We try out prosthetic grips and controls on able-bodied people before amputees use them. For this we need a wearable robotic left hand that sits in line with the tester's forearm, ahead of the tester's own closed fist.

1. Volume is five a year. Price is in the middle range, and our own workshop must be able to replace single parts.
2. It must go on adult forearms of different sizes without individual fitting. It may reach 350 mm back from the hand's wrist end, and stand 50 mm off the arm on the side that carries it.
3. It has four fingers and an opposed thumb, and measures at most 240 mm from wrist to fingertip.
4. It must hold a stemmed tasting glass (bowl 57 mm across, 156 mm high, 95 g), other objects up to 0.15 kg by friction, and a 5 N load resting in a wrapped grip. It must also hold small things such as a key. The fingers must settle round a shape without a command for each joint.
5. Each digit must give 0.12 N m at its first joint for as long as it grips. A fist must close within 2 s.
6. The palm must yield to the object, adjust its fullness to it, and report contact.
7. It must survive a knock of 30 N at the knuckles.
8. It must run for 2 h on its own 7.4 V supply, which suits our bench chargers, at a mean draw of no more than 3 W.
9. The tester commands a grip by clenching the forearm muscles. Nothing worn may be connectable to the mains. One stop control must cut every drive, after which a helper can open the fingers by hand.
10. Total mass is at most 700 g, with everything that is worn.
11. It is used in dry rooms at normal temperature.

# The design

### What the arm and the knock demand

The glass is light, so grip force isn't the hard part. The knock is. At the middle knuckle, 124 mm ahead of the wrist screws, 30 N makes 3.7 N m. That sizes the wrist. Each digit also has to hold 0.12 N m at its root, and the drives must fit within 50 mm of the arm.

### Motors on the forearm

A motor at each of fourteen hinges would have to fit links 13 mm wide, so the pull must come from outside the fingers. The servos could lie in the palm. Each one, 20 x 34 x 26 mm with its spool housing, covers about 36 x 35 mm. Five take about 63 cm², which is practically the whole floor behind the knuckles, with nothing left for bolts and air lines. I put them behind the splint, where their weight is also nearer the elbow.

They lie with their 20 mm side upright. From the board's face outward come board 4, gap 2.5, carrier 29.6, cover 1.6, door 1.6 and screw knob 2.5: 41.8 mm. Standing on end, the servos would add 14 mm and break the limit.

The splint is a flat 4 mm MDF board with two hook-and-loop straps. A shell shaped to the arm would be stiffer, but each tester would need one.

### One cord to close, one elastic to open

Rigid rods would drive each finger along a fixed path. A single 0.6 mm polyethylene cord through all the joints lets the outer links go on curling when an inner one meets the object. One servo serves each digit, so the hand can also point or close in sequence.

A second cord for opening would need five more spools. Instead, elastic tape 7 x 1 mm runs down each back and is screwed down on both sides of every hinge. Each span is pierced to its own free length, which sets how the joints share the motion.

### From the servo to the knuckle

- **Pull:** the servo may hold 0.18 N m. At the cord's radius of 4.1 mm on the spool that is 44 N, and about 35 N after friction in the nylon liner.
- **Knuckle:** near straight the cord lies in a groove at 5.2 mm from the pivot, so 35 x 5.2 = 182 N mm. The elastic takes up to about 27, and 0.15 N m remains. Further round, the cord lifts off the groove and its lever grows.
- **Thumb base:** it has the same groove, and I estimate 0.15 N m.
- **Outer joints:** I estimate 0.11 N m at the fingers' middle joints, 0.07 at their end joints and 0.085 at the thumb's.
- **Speed:** a fist takes 24.5 mm of cord, or 340 degrees of spool. At 235 degrees a second that is 1.45 s.

The only gearing is the servo's own. At its current limit of 0.25 N m the cord loads the horn sideways with 61 N, which has to be tried on the bought unit. The liner pushes on the same housing that carries the servo, so most of this force closes within that piece.

### A hinge in 13 mm

Each outer link has a fork over a 7.4 mm tongue. An aluminium bush, 5.95 x 8 mm, fills the fork's gap and carries the tongue. The M3 nut therefore clamps the bush, and 0.3 mm stays free on each side. At 49 N the bush sees about 1 MPa.

Heels on the fork stop the straight finger. With 30 N at the fingertip, 95 mm out, flats 4.5 to 9.2 mm behind the knuckle's axis take 30 x 95 / 6.85 = 416 N, or 21 MPa. They stand on lugs, because flats from 3.1 to 6.5 mm, within the link's own depth, would take twice that stress.

On both sides of each hinge the cord bends over a nose of 5 mm radius: 35 / (5 x 0.6) = 12 MPa.

### A thumb without swing

A swinging thumb could meet the index fingertip, but it needs a sixth drive in a mass budget that is already spent. I fix the thumb's base at 25 degrees in the palm's plane. It closes round a glass, and for a key it presses on the back of the curled index finger with an estimated 2.4 N, from 0.15 N m at 62 mm. The price is that there is no fingertip pinch.

### A palm that fills itself

Foam would yield, but its fullness can't be set. Two silicone cushions, each 48 x 33 x 15 mm, are fed by one pump through a check valve and a three-way valve each. A pressure sensor on each line reports contact. A resin plate squeezes the skin's lip on to the rubber mat, and a screwed cap seals the air spout.

### Carrying the wrist moment

The bar's three screws work against the rear edge of its foot, about 6.5 mm away: 3.7 N m / 6.5 mm = 570 N. The end of the MDF shouldn't take that alone. An aluminium plate, 2.5 mm thick, takes the screws' threads and leads the moment back under the board to a second pair about 72 mm behind, where the force is 51 N. Two stainless angles and a stepped tab hold the palm to the bar.

The bar is printed on its end so that its layers run round the angle. I estimate 37 MPa along the layers, which bear about 45.

### Making five a year

No production mould pays at this volume.

- **Links, palm, wrist pieces and housings** are filament-printed in PLA. Pivot holes are drilled or reamed afterwards.
- **Splint board, wrist plate and angles** are laser-cut; the angles are then bent.
- **Straps, tapes, mats and foams** are cut flat.
- **Bushes, ferrules, spouts and caps** are turned in aluminium, brass and acetal.
- **Cushion plates and manifold** are printed in resin, because they must be airtight.
- **Cushion skins and fingertip grips** need an elastic shape that sheet can't give, so they are moulded in simple tools.

Servos, pump, valves, battery, switches, electrode and fasteners are bought.

### Power, leads and the stop

A two-cell pack gives 7.4 V x 1.1 Ah = 8.1 Wh. Four fifths of it at 3 W last 2.2 h. With 1.4 Ah it would last 2.8 h, but weigh about 62 g instead of 49. The mean draw adds up to 2.9 W: windings 1.2, moves 0.5, idle servos 0.6, air 0.4 and logic 0.2.

There is no charging inlet. The pack comes out through a door, and its only plug goes to the bench charger. The controller's program is loaded through five bare contacts on the board's underside, with the board taken out. With a socket under the cover, only a rule would keep a mains-fed computer from a worn electrode. A rocker switch cuts the rail to every drive, and the valves then vent. Electrode, button and lamp have smaller plugs that don't fit a socket on the battery's rail.

Liners and air lines pass through a 42 x 10 mm window in the wrist bar. Servo leads run under the cover's roof to the board.

### Assembly and repair

The splint gets its binding, electrode, plate, bar and straps. The carrier is filled with its drives, board and air parts, then screwed on. The finished hand slides between the angles. Liners and cords are threaded next, then the covers close.

A new cord is drawn in from the fingertip with the pad in place, and knotted in its spool. A finger comes off with two screws, once the palm's cover is off and its cord is released.

### Check against the brief

1. **Volume, price, repair:** the processes suit five a year and most parts are screwed on. Price is not costed yet, and has to be before release.
2. **Fit:** met for size, with 314 of 350 mm back from the palm and 41.8 of 50 mm off the arm, or 45.8 where it rests on the 4 mm electrode. The range of arms is to be tested.
3. **Hand size:** met, 212 of 240 mm from the palm's wrist end.
4. **Grips:** to be tested. One finger pressing with 3 N, and its reaction, hold 1.8 N at a friction of 0.3, against 1.5 N for 0.15 kg. The key grip is an estimate. The 5 N load in a wrapped grip isn't shown: the torque it asks of each joint has to be worked out.
5. **Torque and speed:** speed is met by calculation, 1.45 s against 2 s. The fingers' 0.15 N m is above the 0.12 asked, but not yet shown for as long as they grip: each winding gives off 0.36 W under the cover, and a servo shuts down at 50 °C, so its temperature must be worked out and measured. The thumb's 0.15 N m is an estimate and is to be tested.
6. **Palm:** provided; its sensitivity is to be tested.
7. **Knock:** to be tested. The bar has little margin, and its stress at the screw holes has yet to be calculated. If the knock pulls the hand away from the arm, the moment at the wrist strap is 30 x 234 mm = 7 N m, or about 30 MPa if the MDF carried it alone. That is near its strength, so the carrier screwed across it must share the load. How much it takes has to be settled by calculation before release.
8. **Supply:** running time is not yet certain. 8.1 Wh x 0.8 / 3 W = 2.16 h passes 2 h by under a tenth, and the usable four fifths are assumed. The mean draw of 2.9 W is a sum of estimates just under the limit. Both are to be tested; if either fails, the servos' holding current must fall as far as 0.12 N m allows.
9. **Command and safety:** met for the stop, and for mains: there is no charging inlet, and the contacts for the program are out of reach until the board is taken out. With the power off nothing but the servos' gears holds the cords; how easily a helper pulls the fingers open against them is to be tested, as is the muscle command.
10. **Mass:** missed. The groups add up to about 790 g: fingers 88, thumb 20, palm 70, cushions 30, wrist 45, splint and straps 140, servos and housings 150, the rest of the drive housing with battery 243. About 90 g must come off before release. The pack has only 0.2 h to spare, so the carrier, its cover and the splint board must lose them. Whether they can without failing the knock has to be worked out. None of these 90 g has been taken off the model yet.
11. **Environment:** met for dry rooms. The joints have no seals, and PLA must stay out of hot cars.

Two more limits remain. At a straight fingertip, 17 N already makes the wrist moment of the 30 N knock. And the controller knows each cord's stroke and pull, not each joint's angle.

design.py (build123d, millimetres) builds the pieces and their assembly, and ends with product, the parts list, where each made piece names the folder of its shop programs. Its other words: bodies: what moves as one, the first standing still; joins: how the copies of a body hold; joints: a tree, each at 0 in the pose drawn; stops: copies that meet at the end of a range; couples: gears, screws, belts and cables; cables: drawn only; order: each copy with the way it comes from, and how far; show: about six seconds of the product at work; stands: false if it is held, hung or bolted down; mounted: what a wall, door or bench holds; slings: cloth or cord fast to two bodies; bends: pressed aside as the other moves; carries: the load of its use; yearly: how many are made in a year; spec: the ratings, loads, sizes and flows of such a product; drives: what moves each axis; tools: tool points with their payload. Part 1 of 3:

FILE: design.py
"""Wearable prosthetic left hand on a tester's splint: five tendon-driven digits and two air cushions.

The hand's frame: u (x) toward the fingers from the wrist bar, v (y) toward the thumb, w (z) out of the palm.
A link's frame: x along it from its pivot, y along the pivot, z toward the side that grips.
"""
from cmath import phase, rect
from functools import cache
from math import asin, atan2, copysign, cos, degrees, dist, exp, floor, radians, sin, tan

from build123d import *


ARM_RISE, WRIST_HEIGHT = 27, 198.3
HAND = Location(Plane((0, 0, WRIST_HEIGHT), x_dir=(cos(radians(ARM_RISE)), 0, sin(radians(ARM_RISE))), z_dir=(0, -1, 0)))

# Fasteners
M3_CLEAR, M3_CSK_D, TAB_CSK_D, M3_NUT_T, NUT_TRAP_W, WASHER_T, LEAD_IN, EDGE_BREAK = 3.4, 6.8, 5.6, 2.4, 5.7, 0.5, 0.3, 0.2
INSERT_D, INSERT_L, INSERT_HOLE_L, POST_D = 4, 5, 7, 8
TAP22_PILOT, TAP22_RESIN_PILOT, TAP22_CLEAR, TAP22_HEAD_ROOM, TAP17_PILOT, M2_CLEAR = 1.7, 1.85, 2.4, 4.6, 1.35, 2.2

# Links
LINK_W, LINK_R, CHEEK_R, EDGE_R, TIP_R = 13, 6.5, 8, 0.4, 2
FORK_GAP, SIDE_GAP, WEB_GAP, CHANNEL_DEPTH, FORK_LEAD = 8, 0.3, 0.4, 1.2, (1.5, 0.5)
TONGUE_W, TONGUE_R = FORK_GAP - 2 * SIDE_GAP, LINK_R - CHANNEL_DEPTH
WEB_X = TONGUE_R + WEB_GAP
# The heel's flats stop a straight hinge: from and to, behind its pivot. At a digit's root they stand on lugs, so that a knock of 30 N at the fingertip
# presses them with 420 N, 21 MPa, and the pivot's holes with 28 MPa; the middle joint's flats take 23 MPa
ROOT_STOP, OUTER_STOP, HEEL_RELIEF, LUG_X, LUG_R = (4.5, 9.2), (3.1, LINK_R), 0.6, (-2, 6), 6
# The bush fills the fork, so the nut can't close the side gaps. Tightened to 0.12 N m and locked, it presses each cheek with 200 N on 16 mm2
PIVOT_HOLE, BUSH_D, BUSH_BORE, BUSH_L, BUSH_HOLE = 3.2, 5.95, 3.1, FORK_GAP, 6
TENDON_D, TENDON_WAY, GROOVE_W, LINER_D = 0.6, 1.6, 2.4, 2
# Each end of a liner stands with its whole wall in a ferrule. The lasting pull of 44 N is 19 MPa on the liner, and 7 MPa on the ferrule's seat
FERRULE_D, FERRULE_L, FERRULE_BORE, FERRULE_FLOOR, FERRULE_EYE, FERRULE_MOUTH, FERRULE_SEAT, FERRULE_SEAT_L = 3.6, 5, 2.05, 1.5, 1, 1.4, 3.8, 3
# The tendon turns only on rounds: each way ends in a nose of NOSE_R, which takes 12 MPa at 35 N, and near straight it lies in a round groove of the tongue, or on the bush.
# A hinge's guide: the tendon's lever in that groove, its height under the noses, and how far they lie from the pivot. The levers fall toward the tip
NOSE_R, ROOT_GUIDE, MIDDLE_GUIDE, END_GUIDE = 5, (5.2, 3.5, 10.5), (4.6, 2.3, 10.5), ((BUSH_D + TENDON_D) / 2, 1.2, 9.5)
PROXIMAL_L, PROXIMAL_SHORT_L, MIDDLE_L, DISTAL_L, THUMB_PROXIMAL_L, THUMB_DISTAL_L = 42, 35, 23, 30, 39, 35
TIP_WALL, KNOT_BACK = 3.5, 7
KNOT_D, KNOT_POCKET_D, TIP_BEND_R = 2.3, 2.6, 4
ROOT_SCREW_X, DISTAL_SCREW_X, BLOCK_SCREW_X, THUMB_SCREW_X, THUMB_TIP_SCREW_X, STRIP_PILOT_L = 9.5, 7.5, -10.5, 30, 19, 4.5
BLOCK_NECK, BLOCK_SHOULDER, BLOCK_L, BLOCK_STEP_Z, BLOCK_TAIL = 15, 22, 38, -4, (7, 7)  # the tail's width and depth at its end
BLOCK_HOLES, BLOCK_PILOT_L, BLOCK_POCKET = ((-18.5, 3.8), (-18.5, -3.8)), 6.1, (1.4, 0.2)  # the pocket's depth and play
FINGER_TRAVEL, THUMB_TRAVEL = (90, 90, 70), (60, 80)
FOAM_T, GRIP_L, GRIP_END_R = 2, 19, 1.5

# Digits: knuckle (u, v), link lengths, flexion of each joint, the side of each pivot screw's head, the elastic's end past the last pivot
FINGER_PITCH, KNUCKLE_W = 20, -13.5
DIGITS = {
    "index": dict(at=(122, 1.5 * FINGER_PITCH), links=(PROXIMAL_L, MIDDLE_L, DISTAL_L), pose=(72, 33, 28), heads=(1, 1, 1), end=25),
    "middle": dict(at=(124, 0.5 * FINGER_PITCH), links=(PROXIMAL_L, MIDDLE_L, DISTAL_L), pose=(75, 62, 27), heads=(1, -1, 1), end=18),
    "ring": dict(at=(123, -0.5 * FINGER_PITCH), links=(PROXIMAL_L, MIDDLE_L, DISTAL_L), pose=(67, 67, 29), heads=(1, -1, -1), end=25),
    "little": dict(at=(120, -1.5 * FINGER_PITCH), links=(PROXIMAL_SHORT_L, MIDDLE_L, DISTAL_L), pose=(73, 73, 35), heads=(1, -1, 1), end=10),
    "thumb": dict(at=(51.5, 43.5), links=(THUMB_PROXIMAL_L, THUMB_DISTAL_L), pose=(30, 40), heads=(1, -1), end=23),
}
FINGERS = list(DIGITS)[:4]
THUMB_AIM, THUMB_LEAN, THUMB_OPEN, THUMB_PIVOT_H = -25, 6, 120, 17
THUMB_FLANGE = [(-13, -8, 1.5), (4.5, -8, 3), (17.5, -2, 1.5), (17.5, 8, 1.5), (-13, 8, 1.5)]
THUMB_FLANGE_T, THUMB_NECK_X, THUMB_WAY_X = 3, 10.2, 7
THUMB_NOSES = [(THUMB_WAY_X + side * (NOSE_R + TENDON_WAY / 2), height) for side, height in ((-1, 15), (1, 14))]  # on both sides of the way's mouth
THUMB_BOLT_AT, ANCHOR_X, ANCHOR_H, ANCHOR_W = ((-9, 0), (13.5, 1)), -23, 4.5, 9

# Return strips: woven elastic, which pulls with STRIP_RATE (N) at twice its length. Each span over a hinge is pierced to a free length of its own,
# so that all the hinges of a digit stand at their angles of flexion under one pull (N) at its root, less the tendon's friction up to each
STRIP_W, STRIP_T, STRIP_RIBS, STRIP_KINK_R, STRIP_RATE, FINGER_PULL, THUMB_PULL = 7, 1, 5, 1.5, 12, 6.6, 6
STRIP_LEVER, ANCHOR_FLAT, THUMB_KNEE_X = TONGUE_R + STRIP_T / 2, 3.5, WEB_X + 0.7
THUMB_TAIL = ([(0, 3.5, 20, STRIP_KINK_R, 20), (-25, 3, -155, STRIP_KINK_R, 15), (0, 9, 80, STRIP_KINK_R, 27)], 2.5)

# Palm
WRIST_U, WRIST_HALF, PALM_END = 7, 37.5, 113
PALM_CORNERS = [(WRIST_U, -WRIST_HALF, 0), (20, -WRIST_HALF, 4), (44, -43, 40), (PALM_END, -43, 5), (PALM_END, 40, 4), (88, 43, 30),
                (57, 66, 24), (29, 56, 14), (20, WRIST_HALF, 1), (WRIST_U, WRIST_HALF, 0)]  # u, v, radius
PALM_T, PALM_WALL, PALM_DEPTH, PALM_COVER_T, LEDGE_U = 3, 2.4, 23, 2, 80
PALM_LIP, PALM_LIP_U = (1.2, 1.4), (20, 90)  # the cover's pilot: width and height, from and to
PALM_POSTS = [(27, -33), (27, 35), (75, -36.5), (84, 39), (53, 56)]
WRIST_WAY_HALF, WRIST_WAY_W = 21, (-12, -23)
CUSHION_U, CUSHION_V, CUSHION_L, CUSHION_W, CUSHION_H, CUSHION_WALL = 73.5, 16.7, 48, 33, 15, 1.5
CUSHION_CORNER_R, CUSHION_TOP_R, CUSHION_PORT_D = 5, 4, 3.7
CUSHION_LIP, SEAL_W, SEAL_SQUEEZE, CUSHION_PLATE_T = 6.5, 3, 0.3, 3
CUSHION_SCREW_X, CUSHION_BOSS, CUSHION_PILOT_L = 13, (6, 8.4), 7.2
MAT_U, MAT_HALF, MAT_T, MAT_NOTCH = (48, 112.5), 33.5, 1, 11
KEYHOLE_U, KEYHOLE_D, KEYHOLE_SLOT, CAP_POCKET_U, CAP_POCKET_W = 19.5, 12, 8, (31, 50), 17
CAP_POCKET_DEPTH = 1.8
PORT_W, CAP_D, CAP_L, CAP_CHAMFER, CAP_FLUTES, CAP_FLUTE = 7.5, 16.5, 11, 0.7, 36, (3, 0.08)
HOSE_D, BARB_L, BARB_D, BARB_CREST_D, BARB_TIP_D, BARB_CONE_L = 3, 5, 2.5, 2.9, 2.1, 2  # barbs for silicone hose 3 x 2
CAP_CORE_D, CAP_THREAD_L, PORT_SQUEEZE = 4.2, 7, 0.3
SPOUT_D, SPOUT_PITCH, SPOUT_THREAD = 5, 0.8, (10, 15.6)  # M5, from and to
SPOUT_NECK_D, SPOUT_HEX, SPOUT_FLANGE_T, SPOUT_BORE = 3.9, 8, 1.6, 1.4
CAP_U = CUSHION_U - CUSHION_L / 2 + PORT_SQUEEZE - CAP_L
SPOUT_U = CAP_U - BARB_L
SPOUT_L = CUSHION_U - CUSHION_L / 2 + CUSHION_WALL + SPOUT_FLANGE_T - SPOUT_U
HEEL_PAD_U, HEEL_PAD_SIZE = 84, (18, 14, 1.5)

# Wrist: the thicknesses, which bear a knock of 30 N at the knuckles
BAR_U, BAR_HALF, BAR_FOOT_T, BAR_WALL_T, BAR_WALL_W, BAR_SCREW = -7, 52.5, 4, 3, (-0.5, -26), (-0.5, 47.5)
TAB_W, TAB_T, TAB_U, TAB_SCREW_U, TAB_CORNER_R = 16, 3, (-6, 23), (0, 19.2), 1.2
TAB_PLAY = 0.3  # on each side, in the bar's notch
ANGLE_LEG, ANGLE_W, ANGLE_T, ANGLE_R, ANGLE_CORNER_R, ANGLE_HOLE, ANGLE_LEVEL = 12, 12, 1.2, 1.2, 2, 7.5, -19
# The wrist plate on the splint's back leads the hand's moment from the bar's screws to a second pair, 70 further back
PLATE_T, PLATE_TAIL_SCREWS = 2.5, [(-66, 0), (-78, 0)]
PLATE_EDGE, PLATE_WINDOW = [(4, 52, 2), (-6.8, 52, 2), (-6.8, 39, 1), (-84, 5, 3)], [(-11, 22, 3), (-62, 0, 3), (-11, -22, 3)]

# Splint
BOARD_FACE, BOARD_T = -9, 4
BOARD_BACK, BOARD_END = BOARD_FACE - BOARD_T, WRIST_U - BAR_WALL_T
BOARD_EDGE = [(BOARD_END, 52), (-32, 57), (-88, 42.5), (-185, 48), (-306, 65)]  # the elbow end
BINDING_W, BINDING_T, BINDING_GAP = 12, 0.5, 0.1
STRAP_W, STRAP_T, STRAP_HOLE_D, SEAM_IN, PATCH_T, PATCH_IN = 36, 2, 7.5, 2.5, 1, 1
THREAD_D, BOX_STITCH = 0.6, (20, 8, 24)  # the box at a strap's outer end: behind and ahead of the rounding's centre, and across
# A strap is a straight band. It starts on the board's back at (u, slant). Each run round the arm: rows of (straight, fold, radius, skew), then the last straight.
STRAPS = {
    "wrist": dict(at=(-110, -3),
                  outer=([(45.5, -84, 2.5, -1), (36.5, -102, 16, -1), (29.5, -40, 27, -7.5)], 84),
                  inner=([(45, -134, 2.5, 5), (46, -65, 16, 35), (20, -34, 16, -3), (37, 165, 3, 0)], 7)),
    "forearm": dict(at=(-227, 3),
                    outer=([(56.5, -122, 2.5, 4), (42, -12, 15, -32), (8.5, -59.5, 17, -20.5)], 33),
                    inner=([(58.5, -120, 2.5, -3), (38, -56, 15, 28), (39, -69, 16, -5)], 33)),
}
# Hook tape: strap, run, and length behind the rounding's centre. An outer end grips the inner run with over 10 cm2, 70 N or more;
PATCHES = {"Long hook patch": ("wrist", "outer", 70), "Short hook patch": ("wrist", "inner", 5), "Hook patch": ("forearm", "outer", BOX_STITCH[0] + SEAM_IN)}
ELECTRODE_AT, ELECTRODE_SIZE, ELECTRODE_LEAD, PLUG_SLOT = (-246, -16), (34, 20, 4), (-258, -16), (10, 6)

# Drive housing on the splint's back
SPACER_D, SPACER_T, FLOOR_T, CARRIER_H, COVER_T, COVER_PLAY, COVER_SLOT = 7, BINDING_T + STRAP_T, 2, 29.6, 1.6, 0.3, 4.8
FLOOR_UNDER = BOARD_BACK - SPACER_T
FLOOR, ROOF_W = FLOOR_UNDER - FLOOR_T, FLOOR_UNDER - CARRIER_H
CARRIER_EDGE = [(1.8, 35), (-9, 46.2), (-42, 46.2), (-72, 42.5), (-86, 39), (-160, 39), (-182, 42), (-241.5, 42)]
NOSE_POSTS, STRAP_POSTS, NOSE_SCREWS, NOSE_BOSS_H = [(-3, 32), (-3, -32)], [(-112, 8), (-237, 0)], [(-3.5, 24.5), (-3.5, -24.5)], 5
CARRIER_POSTS = NOSE_POSTS + STRAP_POSTS
BAY_U, BAY_T, RAMP_U, STOP_RIDGE = -131, 2, -8, (3, 2)  # under the servos the floor is thicker, and bears the tendons' pull
BAY = FLOOR - BAY_T
SERVO_WINDOW, PCB_WINDOW, MANIFOLD_WINDOW = (24, 15), (36, 62), (27, 13)  # in the floor: they save weight and let air in
# Bus servo 20 x 34 x 26, as the Dynamixel XC330-T288, about the face of its horn: case holes 16 x 30, horn holes on a circle of 12
SERVO_X, SERVO_W, SERVO_Z, SERVO_HOLE_X, SERVO_HOLE_Y, SERVO_SOCKET = (-24.5, 9.5), 20, (-26, -3), (7.5, -22.5), 8, ((-21, -8), 4, 7)
HORN_D, HORN_T, HORN_HOLE_R, HORN_PILOT_D = 16, 2.9, 6, 4.8
# The spool's seats keep the tips of its screws within the horn, clear of the servo's case, and their heads within its disc
SPOOL_R, SPOOL_DISC_T, SPOOL_L, SPOOL_SEAT_Z, SPOOL_EYE_Z, SPOOL_EYE_D, SPOOL_POCKET = 3.8, 4.1, 8.6, 2.5, 4.9, 1.4, (3, 5.2)
HOUSING_X, HOUSING_PLAY, CHAMBER_D, CHAMBER_TOP, CORD_Z, WINDOW_W = (-10, 11.5), 0.25, 13, 7, 5.8, 6
FOOT_T, FOOT_HOLES = 3, [(-13.5, 5.2), (-20.5, 5.2)]
CORD_R = SPOOL_R + TENDON_D / 2
SPOOL_LEVEL, LANE, ROW_U, ROW_PITCH = BAY - SERVO_W / 2, 5.5, -31.5, 37
SERVO_SEATS = {"index": (1, 1), "middle": (2, -1), "ring": (1, -1), "little": (0, -1), "thumb": (0, 1)}  # row, side
VOLTS, PCB_U, PCB_SIZE, PCB_T, PCB_CORNER_R, PCB_LIFT = 7.4, -158, (52, 68), 1.6, 2, 3
PCB_HOLE_D, PCB_HOLES, SENSOR_H = 2.7, [(x, y) for x in (-22.5, 22.5) for y in (-30.5, 30.5)], 10
CONTACT_D, CONTACT_DEPTH, CONTACTS = 1.5, 0.1, [(-22, 1 + 2.5 * k) for k in range(5)]  # J13, bare on the board's underside: the carrier's floor covers them
SOCKETS = {"little": (19, -20), "ring": (19, -10), "middle": (19, 0), "index": (19, 10), "thumb": (19, 20),  # u from the board's middle, v
           "battery": (-10, 29.5), "stop": (8, 29.5), "electrode": (-21.5, 10.5), "button": (11.4, 9), "lamp": (3, 9),
           "valve 1": (10, -29.5), "valve 2": (1, -29.5), "pump": (-8, -29.5), "sensor 1": (-15, 1), "sensor 2": (-15, -11)}
# The pack lies flat between two pads of soft foam, each squeezed by a quarter. The rim round it reaches the roof, and takes a fall of 500 N on the cover with 2 MPa.
BATTERY_AT, BATTERY_SIZE, BATTERY_FOAM, BATTERY_PLAY, RIM_T, RIM_NOTCH = (-213, 22.5), (53, 35, 13.5), (46, 31, 10.3), 0.4, 1.6, ((17, 35), 13)
BATTERY_LIFT = (FLOOR - ROOF_W + COVER_T - BATTERY_SIZE[2]) / 2
WELL_U, WELL_V = ([middle + side * (size / 2 + BATTERY_PLAY) for side in (-1, 1)] for middle, size in zip(BATTERY_AT, BATTERY_SIZE))
# The pack and its plug lie under a door, which hooks under the roof and is held by a knurled screw.
HATCH_U, DOOR_U, DOOR_LAP, DOOR_SCREW, DOOR_BOSS_H, DOOR_HOOK_W, DOOR_HOOK_T = -157, -146, 1.3, (-152, 23), 6, 20, 2.4
KNOB_D, KNOB_H, KNOB_SCREW_L = 12, 2.5, 6  # DIN 653 M3
COVER_CHAMFER = 1.2
DOOR_GROW = COVER_PLAY + COVER_T - COVER_CHAMFER
PUMP_AT, PUMP_SIZE, PUMP_FOAM = (-211, -28), (38, 12, 19), (32, 12, 2)
MANIFOLD_AT, MANIFOLD_SIZE, MANIFOLD_WALL, MANIFOLD_EAR, AIR_WAY = (-190, -7), (35, 20, 10), (6, 27), (6.5, 3, 2), 1.6
VALVE_SIZE, VALVE_X, VALVE_Y, VALVE_SCREW_X, VALVE_PORT_X, CHECK_VALVE = (26, 8, 8), -20.5, 4.8, 10, 3, (4, 5)
BARB_Y, BARB_Z, PUMP_BARB_Z = (2.4, 7.2), 24.8, 14.5
PEG_U, PEG_D, PEG_H, PEG_BEND_R = -237, 3.2, 5, 3.2  # the electrode's lead is wound round two pegs, which take a pull on it
# The controls look up at the wearer from two wells in the thumb's side, below the cover's skin: (u, height above the floor) of each
PANEL_V, PANEL_T, PANEL_RIBS, PANEL_RIB_T = 32.5, 2, (-95, -113.2, -130.6), 1.6
STOP_AT, BUTTON_AT, LAMP_AT = (-104.1, 14.7), (-121.5, 20), (-127.6, 14.6)
BUTTON_D, BUTTON_PITCH, LAMP_D = 7, 0.75, 3
VENT_U, VENT_SIZE, VENT_PITCH, VENT_COUNT = -62, (2, 20), 5, 7

# The load: a tasting glass, (radius, height) up its outside
GLASS_AT, GLASS_LEAN, GLASS_WALL = (53, -47, 37), 21, 1.2
GLASS_FOOT = [(30, 2), (18, 4.5), (8, 9), (4.6, 17), (4, 30)]
GLASS_BOWL = [(4, 56), (5.6, 66), (11.5, 74), (19.5, 82), (26, 94), (28.5, 108), (27, 130), (23.2, 156)]

UP, DOWN = (Align.CENTER, Align.CENTER, Align.MIN), (Align.CENTER, Align.CENTER, Align.MAX)
CUT = Mode.SUBTRACT
FLIP = Rot(180, 0, 0)


# ---------------------------------------------------------------- helpers

def slab(x, y, z, mode=Mode.ADD):
    """A box between the pairs x, y and z; a single number stands for plus and minus."""
    x, y, z = ((-s, s) if isinstance(s, (int, float)) else s for s in (x, y, z))
    add(Solid.make_box(*(abs(b - a) for a, b in (x, y, z))).moved(Pos(min(x), min(y), min(z))), mode=mode)


def rod(d, start, way, length, mode=Mode.ADD):
    add(Solid.make_cylinder(d / 2, length, Plane(start, z_dir=way)), mode=mode)


def bore(d, start, way, length):
    rod(d, start, way, length, CUT)


def countersink(d, start, way):
    add(Solid.make_cone(d / 2, 0, d / 2, Plane(start, z_dir=way)), mode=CUT)


def insert_seat(start, way):
    bore(INSERT_D, start, way, INSERT_HOLE_L)
    countersink(INSERT_D + 2 * LEAD_IN, start, way)


def outline(corners, plane=Plane.XY, grow=0):
    """A face through corners (x, y, radius), grown all round."""
    with BuildSketch() as face:
        Polygon(*[c[:2] for c in corners], align=None)
        for x, y, radius in (c for c in corners if c[2]):
            fillet(face.vertices().sort_by_distance((x, y, 0))[0], radius)
        if grow:
            offset(amount=grow, kind=Kind.INTERSECTION)
    return plane * face.sketch


def both_sides(edge, radius=0):
    half = [(*corner, radius)[:3] for corner in edge]
    return half + [(u, -v, r) for u, v, r in half[::-1]]


def level(w):
    return Plane.XY.offset(w)


def facing(at, z_dir, x_dir=None):
    return Location(Plane(at, x_dir=x_dir, z_dir=z_dir))


def spot(place, *point):
    return (place * Pos(*point)).position


def heading(place, *way):
    return (spot(place, *way) - place.position).normalized()


def folds(rows, tip, thickness, start=Location()):
    """The stations of a folded tape, in stretches: each station is (place on its middle surface, skew of the fold line)."""
    at, last, stretches = start, (start, 0), []
    for turn, straight, fold, radius, skew in rows:
        at = at * Rot(0, 0, turn) * Pos(straight, 0, 0)
        reach, steps = (radius + thickness / 2) * (1 if fold > 0 else -1), 3 + int(abs(fold) / 15)
        arc = [(at * Rot(0, 0, -skew) * Pos(0, reach * radians(a) * tan(radians(skew)), reach) * Rot(0, -a, 0) * Pos(0, 0, -reach) * Rot(0, 0, skew), skew)
               for a in (fold * k / steps for k in range(steps + 1))]
        stretches += [[last, arc[0]], arc]
        at, last = arc[-1][0], arc[-1]
    return stretches + [[last, (at * Pos(tip, 0, 0), 0)]]


def tape(section, stretches, mode=Mode.ADD):
    """Lofts a section, (across, up) points, through the stations."""
    across = lambda at, skew: Wire.make_polygon([(y * tan(radians(skew)), y, z) for y, z in section]).moved(at)
    first, *rest = [Solid.make_loft([across(*station) for station in stations], ruled=len(stations) == 2) for stations in stretches]
    add(first.fuse(*rest, glue=True) if rest else first, clean=False, mode=mode)


# ---------------------------------------------------------------- where the digits stand

THUMB_SEAT = Pos(*DIGITS["thumb"]["at"]) * Rot(0, 0, THUMB_AIM)
THUMB_PLANE = Rot(-THUMB_LEAN, 0, 0)
THUMB_PIVOT = THUMB_PLANE * Pos(0, 0, THUMB_PIVOT_H) * FLIP * Rot(0, THUMB_OPEN, 0)


def root(digit):
    return THUMB_SEAT * THUMB_PIVOT if digit == "thumb" else Pos(*DIGITS[digit]["at"], KNUCKLE_W)


@cache
def link_places(digit):
    at, places = root(digit), []
    for length, angle in zip(DIGITS[digit]["links"], DIGITS[digit]["pose"]):
        places.append(at * Rot(0, -angle, 0))
        at = places[-1] * Pos(length, 0, 0)
    return places


def guides(digit):
    return (ROOT_GUIDE, END_GUIDE) if digit == "thumb" else (ROOT_GUIDE, MIDDLE_GUIDE, END_GUIDE)


def way_z(guide):
    """The middle of a way, against whose gripping side the taut tendon lies."""
    return guide[1] - (TENDON_WAY - TENDON_D) / 2


def nose(guide, side, pivot=0):
    """The centre (x, z) of the nose before (side -1) or beyond (1) the pivot at that x."""
    return pivot + side * guide[2], guide[1] + TENDON_D / 2 + NOSE_R


def strip_screw_xs(digit):
    """Along each link of a digit."""
    lengths = DIGITS[digit]["links"]
    return [(ROOT_SCREW_X, THUMB_SCREW_X), (THUMB_TIP_SCREW_X,)] if digit == "thumb" else [(ROOT_SCREW_X, lengths[0] + BLOCK_SCREW_X), (lengths[1] / 2,), (DISTAL_SCREW_X,)]


def strip_screw_places(digit):
    """Where the screws bear on a digit's elastic, from its anchor outward, with the number of the link that takes each."""
    on_strip = lambda x: Pos(x, 0, -TONGUE_R - STRIP_T) * FLIP
    anchor = THUMB_SEAT * THUMB_PLANE * Pos(ANCHOR_X, 0, ANCHOR_H + STRIP_T) if digit == "thumb" else root(digit) * on_strip(BLOCK_SCREW_X)
    return [(anchor, -1), *[(link_places(digit)[k] * on_strip(x), k) for k, xs in enumerate(strip_screw_xs(digit)) for x in xs]]


def lane(digit):
    row, side = SERVO_SEATS[digit]
    return side * (2 - row) * LANE


def servo_place(digit):
    row, side = SERVO_SEATS[digit]
    return facing((ROW_U - row * ROW_PITCH, lane(digit) + side * CORD_Z, SPOOL_LEVEL), (0, -side, 0), (1, 0, 0))


def strap_place(name):
    u, slant = STRAPS[name]["at"]
    return facing((u, 0, FLOOR_UNDER + STRAP_T / 2), (0, 0, -1), (0, 1, 0)) * Rot(0, 0, slant)


def strap_run(name, run):
    rows, tip = STRAPS[name][run]
    return folds([(0, *row) for row in rows], tip, STRAP_T, Rot(0, 0, 0 if run == "outer" else 180))


def strap_end(name, run):
    """The centre of a run's rounded end."""
    return strap_place(name) * strap_run(name, run)[-1][-1][0]


def housing_ferrule(side):
    """A ferrule's place is on the floor of its seat, z toward the liner."""
    return facing((HOUSING_X[1] - FERRULE_SEAT_L, side * CORD_R, CORD_Z), (1, 0, 0))


def on_floor(at, lift=0):
    return Pos(*at, FLOOR - lift) * FLIP


def on_panel(at, depth=0):
    """On the panel's outer face, or so far behind it: z outward, x toward the roof."""
    return facing((at[0], PANEL_V - depth, FLOOR - at[1]), (0, 1, 0), (0, 0, -1))


BLOCK_FERRULE, THUMB_FERRULE = facing((FERRULE_SEAT_L - BLOCK_L, 0, way_z(ROOT_GUIDE)), (-1, 0, 0)), THUMB_PLANE * Pos(THUMB_WAY_X, 0, FERRULE_SEAT_L) * FLIP
PCB = on_floor((PCB_U, 0), PCB_LIFT)
MANIFOLD, PUMP, BATTERY = on_floor(MANIFOLD_AT), on_floor(PUMP_AT, PUMP_FOAM[2]), on_floor(BATTERY_AT, BATTERY_LIFT)
GLASS = Pos(*GLASS_AT) * Rot(0, 0, -GLASS_LEAN) * Rot(-90, 0, 0)


# ---------------------------------------------------------------- links

def shoulder(x, travel, stop=OUTER_STOP):
    """The corners of a link's outer end, back to front: it stops the next link when straight, and again at its full travel."""
    foot = LINK_R * tan(radians(90 - travel) / 2)
    wedge = [(x - LINK_R, foot, 0), (x - LINK_R + (LINK_R - foot) * tan(radians(90 - travel)), LINK_R, 0)] if travel < 90 else [(x - LINK_R, LINK_R, 0)]
    return [(x - LINK_R, -stop[1], 0), *wedge]


@cache
def tongue(guide):
    """The inner half of a hinge, about its pivot, with the round groove over which the tendon runs."""
    with BuildPart() as part:
        with BuildSketch(Plane.XZ):
            Circle(TONGUE_R)
            Rectangle(LINK_R + 1, 2 * TONGUE_R, align=(Align.MAX, Align.CENTER))
            Circle(BUSH_HOLE / 2, mode=CUT)
        extrude(amount=TONGUE_W / 2, both=True)
        chamfer(part.edges().filter_by(GeomType.CIRCLE).filter_by(lambda e: e.radius < TONGUE_R - 1), LEAD_IN)
        with BuildSketch(Plane.XZ):
            with Locations((0, way_z(guide) - GROOVE_W / 2)):
                Rectangle(4 * LINK_R, 2 * LINK_R, align=(Align.CENTER, Align.MIN))
            Circle(guide[0] - TENDON_D / 2, mode=CUT)
        extrude(amount=GROOVE_W / 2, both=True, mode=CUT)
    return part.part


def fork():
    """The outer half of a hinge. Its heel is flared inside, to lead the tongue and the bush in."""
    (reach, flare), half = FORK_LEAD, FORK_GAP / 2
    slab((-LINK_R, WEB_X), half, ROOT_STOP[1], CUT)
    extrude(outline(both_sides([(reach - LINK_R, half), (-LINK_R, half + flare)]), level(-BUSH_HOLE / 2)), amount=2 * LINK_R, dir=(0, 0, 1), mode=CUT)
    bore(PIVOT_HOLE, (0, -LINK_W / 2, 0), (0, 1, 0), LINK_W)


def tendon_slot(start, end, *noses):
    """The tendon's way from x = start to end. Its gripping side is one nose, or two and the flat that touches both."""
    under = [(x, z - NOSE_R - TENDON_WAY) for x, z in noses]
    with BuildSketch(Plane.XZ) as way:
        Polygon(*dict.fromkeys([(start, under[0][1]), *under, (end, under[-1][1])]), (end, LINK_R + 1), (start, LINK_R + 1), align=None)
        if noses[1:]:
            SlotArc(Edge.make_line(*noses), 2 * NOSE_R, mode=CUT)
        else:
            with Locations(*noses):
                Circle(NOSE_R, mode=CUT)
    extrude(way.sketch, amount=GROOVE_W / 2, both=True, mode=CUT)


def ferrule_seat(at, way_length):
    """A ferrule's seat, and the tendon's way on from its floor."""
    out = heading(at, 0, 0, 1)
    bore(FERRULE_SEAT, at.position, out, FERRULE_L)
    bore(TENDON_WAY, at.position, -out, way_length)


def strip_pilots(*xs):
    for x in xs:
        bore(TAP17_PILOT, (x, 0, -TONGUE_R), (0, 0, 1), STRIP_PILOT_L)


def heel(stop):
    """The corners of a link's inner end, front to back. It is relieved down to its flat, which alone meets the shoulder."""
    near, far = stop
    lug = [(LUG_X[0], -far, LUG_R), (LUG_X[1], -LINK_R, 0)] * (far > LINK_R)
    return [(HEEL_RELIEF - LINK_R, LINK_R, CHEEK_R), (-LINK_R, -near, 0), (-LINK_R, -far, 0), *lug]


def inner_link(digit, k):
    length, (near, far), travel = DIGITS[digit]["links"][k], guides(digit)[k:k + 2], (THUMB_TRAVEL if digit == "thumb" else FINGER_TRAVEL)[k + 1]
    end = shoulder(length, travel)
    with BuildPart() as part:
        extrude(outline(heel(OUTER_STOP if k else ROOT_STOP) + end, Plane.XZ), amount=LINK_W / 2, both=True)
        chamfer([e for e in part.edges().filter_by(Plane.XZ) if e.center().X < length - LINK_R - 0.1], EDGE_R)
        slab((0, length), FORK_GAP / 2, (-ROOT_STOP[1], -TONGUE_R), CUT)
        add(tongue(far).moved(Pos(length, 0, 0)))
        fork()
        tendon_slot(WEB_X, end[-1][0], nose(near, 1), nose(far, -1, length))
        strip_pilots(*strip_screw_xs(digit)[k])
    return part.part


def end_link(digit):
    """The tendon's way curves out to the back, so that the tendon is threaded from its knot's seat, with the pad in place."""
    length, guide = DIGITS[digit]["links"][-1], guides(digit)[-1]
    knot, z = length - KNOT_BACK, way_z(guide)
    with BuildPart() as part:
        extrude(outline(heel(OUTER_STOP) + [(length, -LINK_R, TIP_R), (length, LINK_R, 0)], Plane.XZ), amount=LINK_W / 2, both=True)
        fillet([e for e in part.edges().filter_by(Plane.XZ) if e.center().X > 0 and e.center().Z < LINK_R - 0.1], 1.2)
        with BuildSketch(level(-LINK_R)):
            with Locations(((length - TIP_WALL) / 2, 0)):
                RectangleRounded(length - TIP_WALL, FORK_GAP, 1)
        extrude(amount=CHANNEL_DEPTH, mode=CUT)
        fork()
        tendon_slot(WEB_X, guide[2], nose(guide, 1))
        with BuildLine(Plane.XZ) as way:
            FilletPolyline((guide[2], z), (knot, z), (knot, -LINK_R), radius=TIP_BEND_R)
        with BuildSketch(Plane.YZ.offset(guide[2])):
            with Locations((0, z)):
                Circle(TENDON_WAY / 2)
        sweep(path=way.line, mode=CUT)
        if digit != "thumb":
            bore(KNOT_POCKET_D, (knot, 0, z - TIP_BEND_R - 0.1), (0, 0, -1), LINK_R)
        strip_pilots(*strip_screw_xs(digit)[-1])
    return part.part


def make_finger_proximal():
    return inner_link("index", 0)


def make_finger_proximal_short():
    return inner_link("little", 0)


def make_finger_middle():
    return inner_link("index", 1)


def make_finger_distal():
    return end_link("index")


def make_thumb_proximal():
    return inner_link("thumb", 0)


def make_thumb_distal():
    return end_link("thumb")


BLOCK_PLAN = both_sides([(0, LINK_W / 2), (-BLOCK_SHOULDER, LINK_W / 2), (-BLOCK_L, BLOCK_TAIL[0] / 2)])


def make_knuckle_block():
    """Its long tail bears on the palm's ledge, so that a knock of 30 N at the fingertip pulls each screw with 100 N."""
    tail = [(-BLOCK_L, LINK_R, 0), (-BLOCK_L, LINK_R - BLOCK_TAIL[1], 0), (-BLOCK_SHOULDER, BLOCK_STEP_Z, 0), (-BLOCK_NECK, BLOCK_STEP_Z, 0), (-BLOCK_NECK, -ROOT_STOP[1], 0)]
    with BuildPart() as part:
        extrude(outline(tail + shoulder(0, FINGER_TRAVEL[0], ROOT_STOP), Plane.XZ), amount=LINK_W / 2, both=True)
        extrude(outline(BLOCK_PLAN), amount=ROOT_STOP[1], both=True, mode=Mode.INTERSECT)
        slab((-BLOCK_NECK, 0), FORK_GAP / 2, (-ROOT_STOP[1], -TONGUE_R), CUT)
        add(tongue(ROOT_GUIDE))
        ferrule_seat(BLOCK_FERRULE, BLOCK_L - FERRULE_SEAT_L - LINK_R)
        tendon_slot(-ROOT_GUIDE[2], -LINK_R, nose(ROOT_GUIDE, -1))
        for x, y in BLOCK_HOLES:
            bore(TAP22_CLEAR, (x, y, LINK_R), (0, 0, -1), LINK_R - BLOCK_STEP_Z)
        strip_pilots(BLOCK_SCREW_X)
    return part.part


def make_thumb_base():
    with BuildPart() as part:
        top = [spot(THUMB_PLANE.inverse() * THUMB_PIVOT, x, 0, z) for x, z, _ in shoulder(0, THUMB_TRAVEL[0], ROOT_STOP)]
        neck = [(top[0].X, -2, 0), (THUMB_NECK_X, -2, 0), (THUMB_NECK_X, top[-1].Z, 0), *[(p.X, p.Z, 0) for p in top[::-1]]]
        extrude(outline(neck, Plane(THUMB_PLANE * Plane.XZ.location)), amount=LINK_W / 2, both=True)
        add(tongue(ROOT_GUIDE).moved(THUMB_PIVOT))
        anchor = [(ANCHOR_X - 4, -2, 0), (THUMB_FLANGE[0][0] + 0.5, -2, 0), (THUMB_FLANGE[0][0] + 0.5, 2, 0), (ANCHOR_X + 5, ANCHOR_H, 0), (ANCHOR_X - 4, ANCHOR_H, 0)]
        extrude(outline(anchor, Plane(THUMB_PLANE * Plane.XZ.location)), amount=ANCHOR_W / 2, both=True)
        split(bisect_by=Plane.XY, keep=Keep.TOP)
        extrude(outline(THUMB_FLANGE), amount=THUMB_FLANGE_T)
        for x, y in THUMB_BOLT_AT:
            bore(M3_CLEAR, (x, y, 0), (0, 0, 1), THUMB_FLANGE_T)
        side, ((near, high), (far, low)) = Plane(THUMB_PLANE * Plane.XZ.location), THUMB_NOSES
        with BuildSketch(side):  # the near nose fills the tongue's groove
            with Locations((near, high)):
                Circle(NOSE_R)
            with Locations((0, THUMB_PIVOT_H)):
                Circle(BUSH_HOLE / 2 + 1, mode=CUT)
        extrude(amount=GROOVE_W / 2, both=True)
        ferrule_seat(THUMB_FERRULE, low - FERRULE_SEAT_L)
        with BuildSketch(side):
            Polygon((near + NOSE_R, low), (far, low), (far, low + NOSE_R), (near + NOSE_R, low + NOSE_R), align=None)
            with Locations((far, low)):
                Circle(NOSE_R, mode=CUT)
        extrude(amount=GROOVE_W / 2, both=True, mode=CUT)
        bore(TAP17_PILOT, spot(THUMB_PLANE, ANCHOR_X, 0, -1), heading(THUMB_PLANE, 0, 0, 1), ANCHOR_H + 1)
    return part.part


def make_pivot_bush():
    with BuildPart() as part:
        Cylinder(BUSH_D / 2, BUSH_L)
        chamfer(part.edges().filter_by(GeomType.CIRCLE), EDGE_BREAK)
        Hole(BUSH_BORE / 2)
    return part.part


def make_liner_ferrule():
    with BuildPart() as part:
        Cylinder(FERRULE_D / 2, FERRULE_L, align=UP)
        chamfer(part.edges().filter_by(GeomType.CIRCLE), EDGE_BREAK)
        bore(FERRULE_BORE, (0, 0, FERRULE_FLOOR), (0, 0, 1), FERRULE_L)
        bore(FERRULE_EYE, (0, 0, 0), (0, 0, 1), FERRULE_FLOOR)
        countersink(FERRULE_MOUTH, (0, 0, 0), (0, 0, 1))
    return part.part


def make_tip_foam():
    with BuildPart() as part:
        with BuildSketch():
            RectangleRounded(GRIP_L, LINK_W, 1)
        extrude(amount=FOAM_T)
    return part.part


def make_tip_grip():
    with BuildPart() as part:
        with BuildSketch(Plane.YZ):
            Circle(LINK_W / 2)
            split(bisect_by=Plane.XZ, keep=Keep.BOTTOM)
        extrude(amount=GRIP_L / 2, both=True)
        fillet(part.edges().filter_by(GeomType.CIRCLE), GRIP_END_R)
    return part.part


def make_return_strip(digit):
    """The elastic as it lies stretched on the curled digit, in the hand's frame."""
    size, rib = DIGITS[digit], STRIP_W / STRIP_RIBS
    section = [(-STRIP_W / 2, -STRIP_T / 2), (STRIP_W / 2, -STRIP_T / 2), (STRIP_W / 2, STRIP_T / 2)]
    section += [(STRIP_W / 2 - k * rib + side, STRIP_T / 2 - 0.3 * (side == 0)) for k in range(1, STRIP_RIBS) for side in (0.3, 0, -0.3)] + [(-STRIP_W / 2, STRIP_T / 2)]
    start = strip_screw_places(digit)[0][0] * Pos(0, 0, -STRIP_T / 2)
    if digit == "thumb":
        knee, anchor = spot(start.inverse() * link_places(digit)[0], THUMB_KNEE_X, 0, -STRIP_LEVER), ANCHOR_FLAT
        slope, upright = degrees(atan2(knee.Z, knee.X - anchor)), THUMB_OPEN - size["pose"][0]
        first, second = ((STRIP_KINK_R + STRIP_T / 2) * tan(radians(a) / 2) for a in (slope, upright - slope))
        rows = [(0, anchor - first, slope, STRIP_KINK_R, 0), (0, dist((anchor, 0), (knee.X, knee.Z)) - first - second, upright - slope, STRIP_KINK_R, 0),
                (0, size["links"][0] - THUMB_KNEE_X - second, -size["pose"][1], TONGUE_R, 0), (0, size["end"], 60, STRIP_KINK_R, 0)]
        stretches = folds(rows, 2, STRIP_T, start) + folds(*THUMB_TAIL, STRIP_T, start * Rot(0, 0, 180))
    else:
        straights = (BLOCK_NECK - 1, *size["links"])
        stretches = folds([(0, s, -a, TONGUE_R, 0) for s, a in zip(straights, size["pose"])], size["end"], STRIP_T, start * Pos(-BLOCK_SCREW_X - straights[0], 0, 0))
    with BuildPart() as part:
        tape(section, stretches)
        for at, _ in strip_screw_places(digit):
            bore(1.8, spot(at, 0, 0, 0.2), heading(at, 0, 0, -1), STRIP_T + 0.4)
    return part.part


# ---------------------------------------------------------------- palm

CUSHION_SCREWS = [(CUSHION_U + x, side * CUSHION_V) for side in (1, -1) for x in (-CUSHION_SCREW_X, CUSHION_SCREW_X)]


def block_screw_places():
    return [root(finger) * Pos(x, y, BLOCK_STEP_Z) * FLIP for finger in FINGERS for x, y in BLOCK_HOLES]


def make_palm():
    ledge = KNUCKLE_W + LINK_R
    with BuildPart() as part:
        extrude(outline(PALM_CORNERS), amount=-PALM_DEPTH)
        chamfer([e for e in part.edges().group_by(Axis.Z)[-1] if e.center().X > WRIST_U + 1], 0.5)
        extrude(outline(PALM_CORNERS, level(-PALM_T), -PALM_WALL), amount=-PALM_DEPTH, mode=CUT)
        slab((LEDGE_U, PALM_END - 1.5), (-41.5, 38.5), (-PALM_T, ledge - BLOCK_POCKET[0]))
        for u, v in PALM_POSTS:
            rod(POST_D, (u, v, -PALM_T), (0, 0, -1), PALM_DEPTH - PALM_T)
            insert_seat((u, v, -PALM_DEPTH), (0, 0, 1))
        for finger in FINGERS:
            extrude(outline(BLOCK_PLAN, Plane((*DIGITS[finger]["at"], ledge)), BLOCK_POCKET[1]), amount=PALM_DEPTH, dir=(0, 0, -1), mode=CUT)
            slab((LEDGE_U, PALM_END), (DIGITS[finger]["at"][1] - LINER_D, DIGITS[finger]["at"][1] + LINER_D), (ledge, -PALM_DEPTH), CUT)
        for at in block_screw_places():
            bore(TAP22_PILOT, (at.position.X, at.position.Y, ledge), (0, 0, 1), BLOCK_PILOT_L)
        for u, v in CUSHION_SCREWS:
            bore(TAP22_HEAD_ROOM, (u, v, -PALM_T), (0, 0, -1), PALM_DEPTH)
            if u > LEDGE_U:  # in the ledge, the head's room opens at its full width into the block's pocket beside it
                slab((u - TAP22_HEAD_ROOM / 2, u + TAP22_HEAD_ROOM / 2), (v, copysign(FINGER_PITCH / 2, v)), (ledge, -PALM_DEPTH), CUT)
        with BuildSketch():
            with Locations((0, CUSHION_V), (0, -CUSHION_V)):
                with Locations((KEYHOLE_U, 0)):
                    Rectangle(CAP_POCKET_U[0] - KEYHOLE_U, KEYHOLE_SLOT, align=(Align.MIN, Align.CENTER))
                with Locations((CAP_POCKET_U[0], 0)):
                    Rectangle(CAP_POCKET_U[1] - CAP_POCKET_U[0], CAP_POCKET_W, align=(Align.MIN, Align.CENTER))
        extrude(amount=-CAP_POCKET_DEPTH, mode=CUT)
        with BuildSketch():
            with Locations((KEYHOLE_U, CUSHION_V), (KEYHOLE_U, -CUSHION_V)):
                Circle(KEYHOLE_D / 2)
            with Locations(*CUSHION_SCREWS):
                Circle(TAP22_CLEAR / 2)
            with Locations((TAB_SCREW_U[1], 0), *[spot(THUMB_SEAT, x, y, 0) for x, y in THUMB_BOLT_AT]):
                Circle(M3_CLEAR / 2)
            with Locations(spot(THUMB_SEAT, THUMB_WAY_X, 0, 0)):
                Circle(FERRULE_D / 2 + 0.7)
        extrude(amount=-PALM_T, mode=CUT)
        slab((WRIST_U, WRIST_U + PALM_WALL), WRIST_WAY_HALF, (WRIST_WAY_W[0], -PALM_DEPTH), CUT)
        for side in (1, -1):
            u, inside = WRIST_U + ANGLE_HOLE, WRIST_HALF - PALM_WALL
            slab((WRIST_U + 1, u + NUT_TRAP_W / 2 + 1.6), (side * (inside + 1), side * (inside - M3_NUT_T)), (-PALM_T, -PALM_DEPTH))
            slab((u - NUT_TRAP_W / 2, u + NUT_TRAP_W / 2), (side * inside, side * (inside - M3_NUT_T)), (ANGLE_LEVEL + 3.4, -PALM_DEPTH), CUT)
            bore(M3_CLEAR, (u, side * WRIST_HALF, ANGLE_LEVEL), (0, -side, 0), PALM_WALL)
    return part.part


def make_palm_cover():
    with BuildPart() as part:
        extrude(outline(PALM_CORNERS, level(-PALM_DEPTH)), amount=-PALM_COVER_T)
        chamfer(part.edges().group_by(Axis.Z)[0], 0.8)
        with BuildSketch(level(-PALM_DEPTH)) as lip:
            add(outline(PALM_CORNERS, grow=-PALM_WALL - COVER_PLAY))
            add(outline(PALM_CORNERS, grow=-PALM_WALL - COVER_PLAY - PALM_LIP[0]), mode=CUT)
            with Locations((sum(PALM_LIP_U) / 2, 0)):
                Rectangle(PALM_LIP_U[1] - PALM_LIP_U[0], 4 * WRIST_HALF, mode=Mode.INTERSECT)
            with Locations(*PALM_POSTS):
                Circle(POST_D / 2 + 3, mode=CUT)
        extrude(lip.sketch, amount=PALM_LIP[1], dir=(0, 0, 1))
        for u, v in PALM_POSTS:
            bore(M3_CLEAR, (u, v, -PALM_DEPTH), (0, 0, -1), PALM_COVER_T)
    return part.part


def make_palm_mat():
    with BuildPart() as part:
        with BuildSketch():
            with Locations((sum(MAT_U) / 2, 0)):
                RectangleRounded(MAT_U[1] - MAT_U[0], 2 * MAT_HALF, 0.5)
            with Locations((MAT_U[0], CUSHION_V), (MAT_U[0], -CUSHION_V)):
                Rectangle(2 * (CAP_POCKET_U[1] - MAT_U[0]), MAT_NOTCH, mode=CUT)
            with Locations(*CUSHION_SCREWS):
                Circle(CUSHION_BOSS[0] / 2 + 0.25, mode=CUT)
        extrude(amount=MAT_T)
    return part.part


def make_heel_pad():
    with BuildPart() as part:
        with BuildSketch():
            RectangleRounded(*HEEL_PAD_SIZE[:2], 1)
        extrude(amount=HEEL_PAD_SIZE[2])
    return part.part


CUSHION_PORT_Z = PORT_W - MAT_T


def cushion_plan(inset, z):
    with BuildSketch() as plan:
        RectangleRounded(CUSHION_L - 2 * inset, CUSHION_W - 2 * inset, max(CUSHION_CORNER_R - inset, CUSHION_CORNER_R - 2 * CUSHION_WALL))
    return level(z) * plan.sketch

def cushion_form(wall=0):
    """The cushion's outside, or with a wall the room in it and the opening within its lip."""
    with BuildPart() as part:
        extrude(cushion_plan(wall, wall), amount=CUSHION_H - 2 * wall)
        fillet(part.edges().group_by(Axis.Z)[-1], CUSHION_TOP_R - wall)
        if wall:
            extrude(cushion_plan(CUSHION_LIP, 0), amount=wall)
    return part.part


def make_cushion_skin():
    with BuildPart() as part:
        add(cushion_form())
        add(cushion_form(CUSHION_WALL), mode=CUT)
        bore(CUSHION_PORT_D, (-CUSHION_L / 2, 0, CUSHION_PORT_Z), (1, 0, 0), CUSHION_WALL)
    return part.part


def make_cushion_plate():
    """It is buttoned into the skin. Two screws in blind holes draw its bosses on to the palm, and its rim squeezes the skin's lip by a fifth."""
    rim = CUSHION_WALL - SEAL_SQUEEZE
    with BuildPart() as part:
        extrude(cushion_plan(CUSHION_LIP - SEAL_W, rim), amount=CUSHION_PLATE_T)
        fillet(part.edges().group_by(Axis.Z)[-1], 1)
        extrude(cushion_plan(CUSHION_LIP + 0.2, 0), amount=rim)
        for x in (-CUSHION_SCREW_X, CUSHION_SCREW_X):
            rod(CUSHION_BOSS[0], (x, 0, -MAT_T), (0, 0, 1), CUSHION_BOSS[1])
        for group in (0, -1):
            chamfer(part.edges().group_by(Axis.Z)[group], LEAD_IN)
        for x in (-CUSHION_SCREW_X, CUSHION_SCREW_X):
            bore(TAP22_RESIN_PILOT, (x, 0, -MAT_T), (0, 0, 1), CUSHION_PILOT_L)
    return part.part


def make_spout():
    """A bulkhead fitting: its cap squeezes the cushion's wall against the hexagon head, and its barb stands clear of the cap."""
    neck, crest, head, (first, final) = SPOUT_NECK_D / 2, SPOUT_D / 2, SPOUT_L - SPOUT_FLANGE_T, SPOUT_THREAD
    barb = [(BARB_TIP_D / 2, 0), (BARB_CREST_D / 2, -BARB_CONE_L), (BARB_D / 2, -BARB_CONE_L), (BARB_D / 2, -BARB_L)]
    with BuildPart() as part:
        with BuildSketch(Plane.XZ):
            Polygon((0, 0), *barb, (neck, -BARB_L), (neck, -first), (crest, neck - crest - first), (crest, -final), (neck, -final), (neck, -head), (0, -head), align=None)
        revolve(axis=Axis.Z)
        with BuildSketch(level(-SPOUT_L)):
            RegularPolygon(SPOUT_HEX / 2, 6, major_radius=False)
        extrude(amount=SPOUT_FLANGE_T)
        bore(SPOUT_BORE, (0, 0, 0), (0, 0, -1), SPOUT_L)
    return part.part


def make_cap():
    with BuildPart() as part:
        Cylinder(CAP_D / 2, CAP_L, align=UP)
        chamfer(part.edges().group_by(Axis.Z)[0], CAP_CHAMFER)
        with BuildSketch():
            with PolarLocations((CAP_D + CAP_FLUTE[0]) / 2 - CAP_FLUTE[1], CAP_FLUTES):
                Circle(CAP_FLUTE[0] / 2)
        extrude(amount=CAP_L, mode=CUT)
        bore(CAP_CORE_D, (0, 0, 0), (0, 0, 1), CAP_L)
        bore(SPOUT_D, (0, 0, CAP_L), (0, 0, -1), CAP_THREAD_L)
    return part.part


# ---------------------------------------------------------------- wrist and splint

BAR_TOP = BOARD_FACE + BAR_FOOT_T
BAR_SCREWS = [(BAR_SCREW[0], BAR_SCREW[1]), (BAR_SCREW[0], -BAR_SCREW[1]), (TAB_SCREW_U[0], 0)]


def make_wrist_bar():
    with BuildPart() as part:
        slab((BOARD_END, WRIST_U), BAR_HALF, BAR_WALL_W)
        fillet(part.edges().filter_by(Axis.X), 2)
        slab((BAR_U, BOARD_END), BAR_HALF, (BOARD_FACE, BAR_TOP))
        fillet(part.edges().filter_by(Axis.Z).group_by(Axis.X)[0], 1.5)
        slab((BOARD_END, WRIST_U), TAB_W / 2 + TAB_PLAY, (BAR_TOP, 0), CUT)
        with BuildSketch(Plane.YZ.offset(BOARD_END)):
            with Locations((0, (BOARD_BACK + WRIST_WAY_W[1]) / 2)):
                RectangleRounded(2 * WRIST_WAY_HALF, BOARD_BACK - WRIST_WAY_W[1], 2)
            with Locations(*[(side * (WRIST_HALF + ANGLE_HOLE), ANGLE_LEVEL) for side in (1, -1)]):
                Circle(M3_CLEAR / 2)
        extrude(amount=BAR_WALL_T, mode=CUT)
        for u, v in BAR_SCREWS:
            bore(M3_CLEAR, (u, v, BOARD_FACE), (0, 0, 1), BAR_FOOT_T)
    return part.part


def make_wrist_tab():
    with BuildPart() as part:
        side = [(TAB_U[0], BAR_TOP, 0), (WRIST_U, BAR_TOP, 0), (WRIST_U, 0, 0), (TAB_U[1], 0, 0), (TAB_U[1], TAB_T, 0.8),
                (WRIST_U - TAB_T, TAB_T, 2), (WRIST_U - TAB_T, BAR_TOP + TAB_T, 0.4), (TAB_U[0], BAR_TOP + TAB_T, 0.8)]
        extrude(outline(side, Plane.XZ), amount=TAB_W / 2, both=True)
        extrude(outline(both_sides([(u, TAB_W / 2) for u in TAB_U[::-1]], TAB_CORNER_R)), amount=TAB_W, both=True, mode=Mode.INTERSECT)
        bore(M3_CLEAR, (TAB_SCREW_U[1], 0, 0), (0, 0, 1), TAB_T)
        bore(M3_CLEAR, (TAB_SCREW_U[0], 0, BAR_TOP), (0, 0, 1), TAB_T)
        countersink(TAB_CSK_D, (TAB_SCREW_U[0], 0, BAR_TOP + TAB_T), (0, 0, -1))
    return part.part


def make_wrist_angle():
    with BuildPart() as part:
        corners = [(0, 0, ANGLE_R + ANGLE_T), (ANGLE_LEG, 0, 0), (ANGLE_LEG, ANGLE_T, 0), (ANGLE_T, ANGLE_T, ANGLE_R), (ANGLE_T, ANGLE_LEG, 0), (0, ANGLE_LEG, 0)]
        extrude(outline(corners), amount=ANGLE_W / 2, both=True)
        fillet([e for e in part.edges() if abs(e.length - ANGLE_T) < 0.01 and e.geom_type == GeomType.LINE], ANGLE_CORNER_R)
        bore(M3_CLEAR, (ANGLE_HOLE, 0, 0), (0, 1, 0), ANGLE_T)
        bore(M3_CLEAR, (0, ANGLE_HOLE, 0), (1, 0, 0), ANGLE_T)
    return part.part


PLATE_THREADS = BAR_SCREWS + NOSE_SCREWS + PLATE_TAIL_SCREWS
SUNK_SCREWS = STRAP_POSTS + PLATE_TAIL_SCREWS


def make_wrist_plate(tapped=True):
    with BuildPart() as part:
        extrude(outline(both_sides(PLATE_EDGE)), amount=PLATE_T, dir=(0, 0, 1))
        extrude(outline(PLATE_WINDOW), amount=PLATE_T, dir=(0, 0, 1), mode=CUT)
        for u, v in PLATE_THREADS * tapped:
            bore(3, (u, v, 0), (0, 0, 1), PLATE_T)  # M3
    return part.part


def make_splint_board():
    with BuildPart() as part:
        extrude(outline(both_sides(BOARD_EDGE), level(BOARD_BACK)), amount=BOARD_T, dir=(0, 0, 1))
        for u, v in BAR_SCREWS + SUNK_SCREWS + NOSE_SCREWS:
            bore(M3_CLEAR, (u, v, BOARD_BACK), (0, 0, 1), BOARD_T)
        for u, v in SUNK_SCREWS:
            countersink(M3_CSK_D, (u, v, BOARD_FACE), (0, 0, -1))
        with BuildSketch(level(BOARD_BACK)):  # passes the electrode's plug
            with Locations(ELECTRODE_LEAD):
                SlotOverall(*PLUG_SLOT, rotation=90)
        extrude(amount=BOARD_T, mode=CUT)
    return part.part


def binding_edge(k):
    """Edge k of the board, from the wrist round to the elbow: its place (x along it, y inward), its length, and its two mitres."""
    corners = [Vector(c[:2]) for c in both_sides(BOARD_EDGE)]
    aim = lambda j: degrees(atan2((corners[j + 1] - corners[j]).Y, (corners[j + 1] - corners[j]).X))
    bend = lambda j: (aim(j) - aim(j - 1) + 180) % 360 - 180
    start = corners[k] + (corners[1] - corners[0]) * ((BOARD_END - BAR_U + 0.2) / (corners[0].X - corners[1].X) * (k == 0))
    place = Pos(start.X, start.Y, BOARD_FACE - BOARD_T / 2) * Rot(0, 0, aim(k))
    return place, (corners[k + 1] - start).length, bend(k) / 2 if k else aim(0) - 180, bend(k + 1) / 2


def make_binding(k):
    _, length, first, last = binding_edge(k)
    inner, outer, back = BOARD_T / 2, BOARD_T / 2 + BINDING_T, -2 * BINDING_T
    with BuildPart() as part:
        section = [(BINDING_W, outer, 0), (back, outer, 2 * BINDING_T), (back, -outer, 2 * BINDING_T), (BINDING_W, -outer, 0),
                   (BINDING_W, -inner, 0), (-BINDING_T, -inner, BINDING_T), (-BINDING_T, inner, BINDING_T), (BINDING_W, inner, 0)]
        extrude(outline(section, Plane.YZ.offset(-BINDING_W)), amount=length + 2 * BINDING_W, dir=(1, 0, 0))
        split(bisect_by=Plane((BINDING_GAP, 0, 0), z_dir=(cos(radians(first)), -sin(radians(first)), 0)), keep=Keep.TOP)
        split(bisect_by=Plane((length - BINDING_GAP, 0, 0), z_dir=(cos(radians(last)), sin(radians(last)), 0)), keep=Keep.BOTTOM)
    return part.part


def strap_hole(name):
    """Where the carrier's spacer passes through the strap."""
    return min((spot(strap_place(name).inverse(), u, v, FLOOR_UNDER + STRAP_T / 2) for u, v in STRAP_POSTS), key=lambda p: p.length)


def make_strap(name):
    half, top = STRAP_W / 2, STRAP_T / 2
    with BuildPart() as part:
        for run in ("outer", "inner"):
            stretches = strap_run(name, run)
            tape([(-half, -top), (half, -top), (half, top), (-half, top)], stretches)
            end = stretches[-1][-1][0]
            with BuildSketch(Plane(end * Rot(0, 90, 0) * Rot(0, 0, 90))) as rim:
                Rectangle(half, STRAP_T, align=(Align.MIN, Align.CENTER))
            revolve(rim.sketch, Axis(end.position, heading(end, 0, 0, -1)), 180, clean=False)
        bore(STRAP_HOLE_D, strap_hole(name) - Vector(0, 0, STRAP_T), (0, 0, 1), 2 * STRAP_T)
    return part.part


def make_hook_patch(patch="Hook patch"):
    with BuildPart() as part:
        with BuildSketch():
            Circle(STRAP_W / 2 - PATCH_IN)
            Rectangle(STRAP_W, STRAP_W, align=(Align.MAX, Align.CENTER), mode=CUT)
            Rectangle(PATCHES[patch][2], STRAP_W - 2 * PATCH_IN, align=(Align.MAX, Align.CENTER))
        extrude(amount=PATCH_T)
    return part.part


def make_long_hook_patch():
    return make_hook_patch("Long hook patch")


def make_short_hook_patch():
    return make_hook_patch("Short hook patch")


def make_electrode():
    with BuildPart() as part:
        with BuildSketch():
            RectangleRounded(*ELECTRODE_SIZE[:2], 3)
        extrude(amount=ELECTRODE_SIZE[2] - 1)
        with BuildSketch(level(ELECTRODE_SIZE[2] - 1)):
            with GridLocations(11, 0, 3, 1):
                RectangleRounded(5, 14, 1)
        extrude(amount=1)
    return part.part
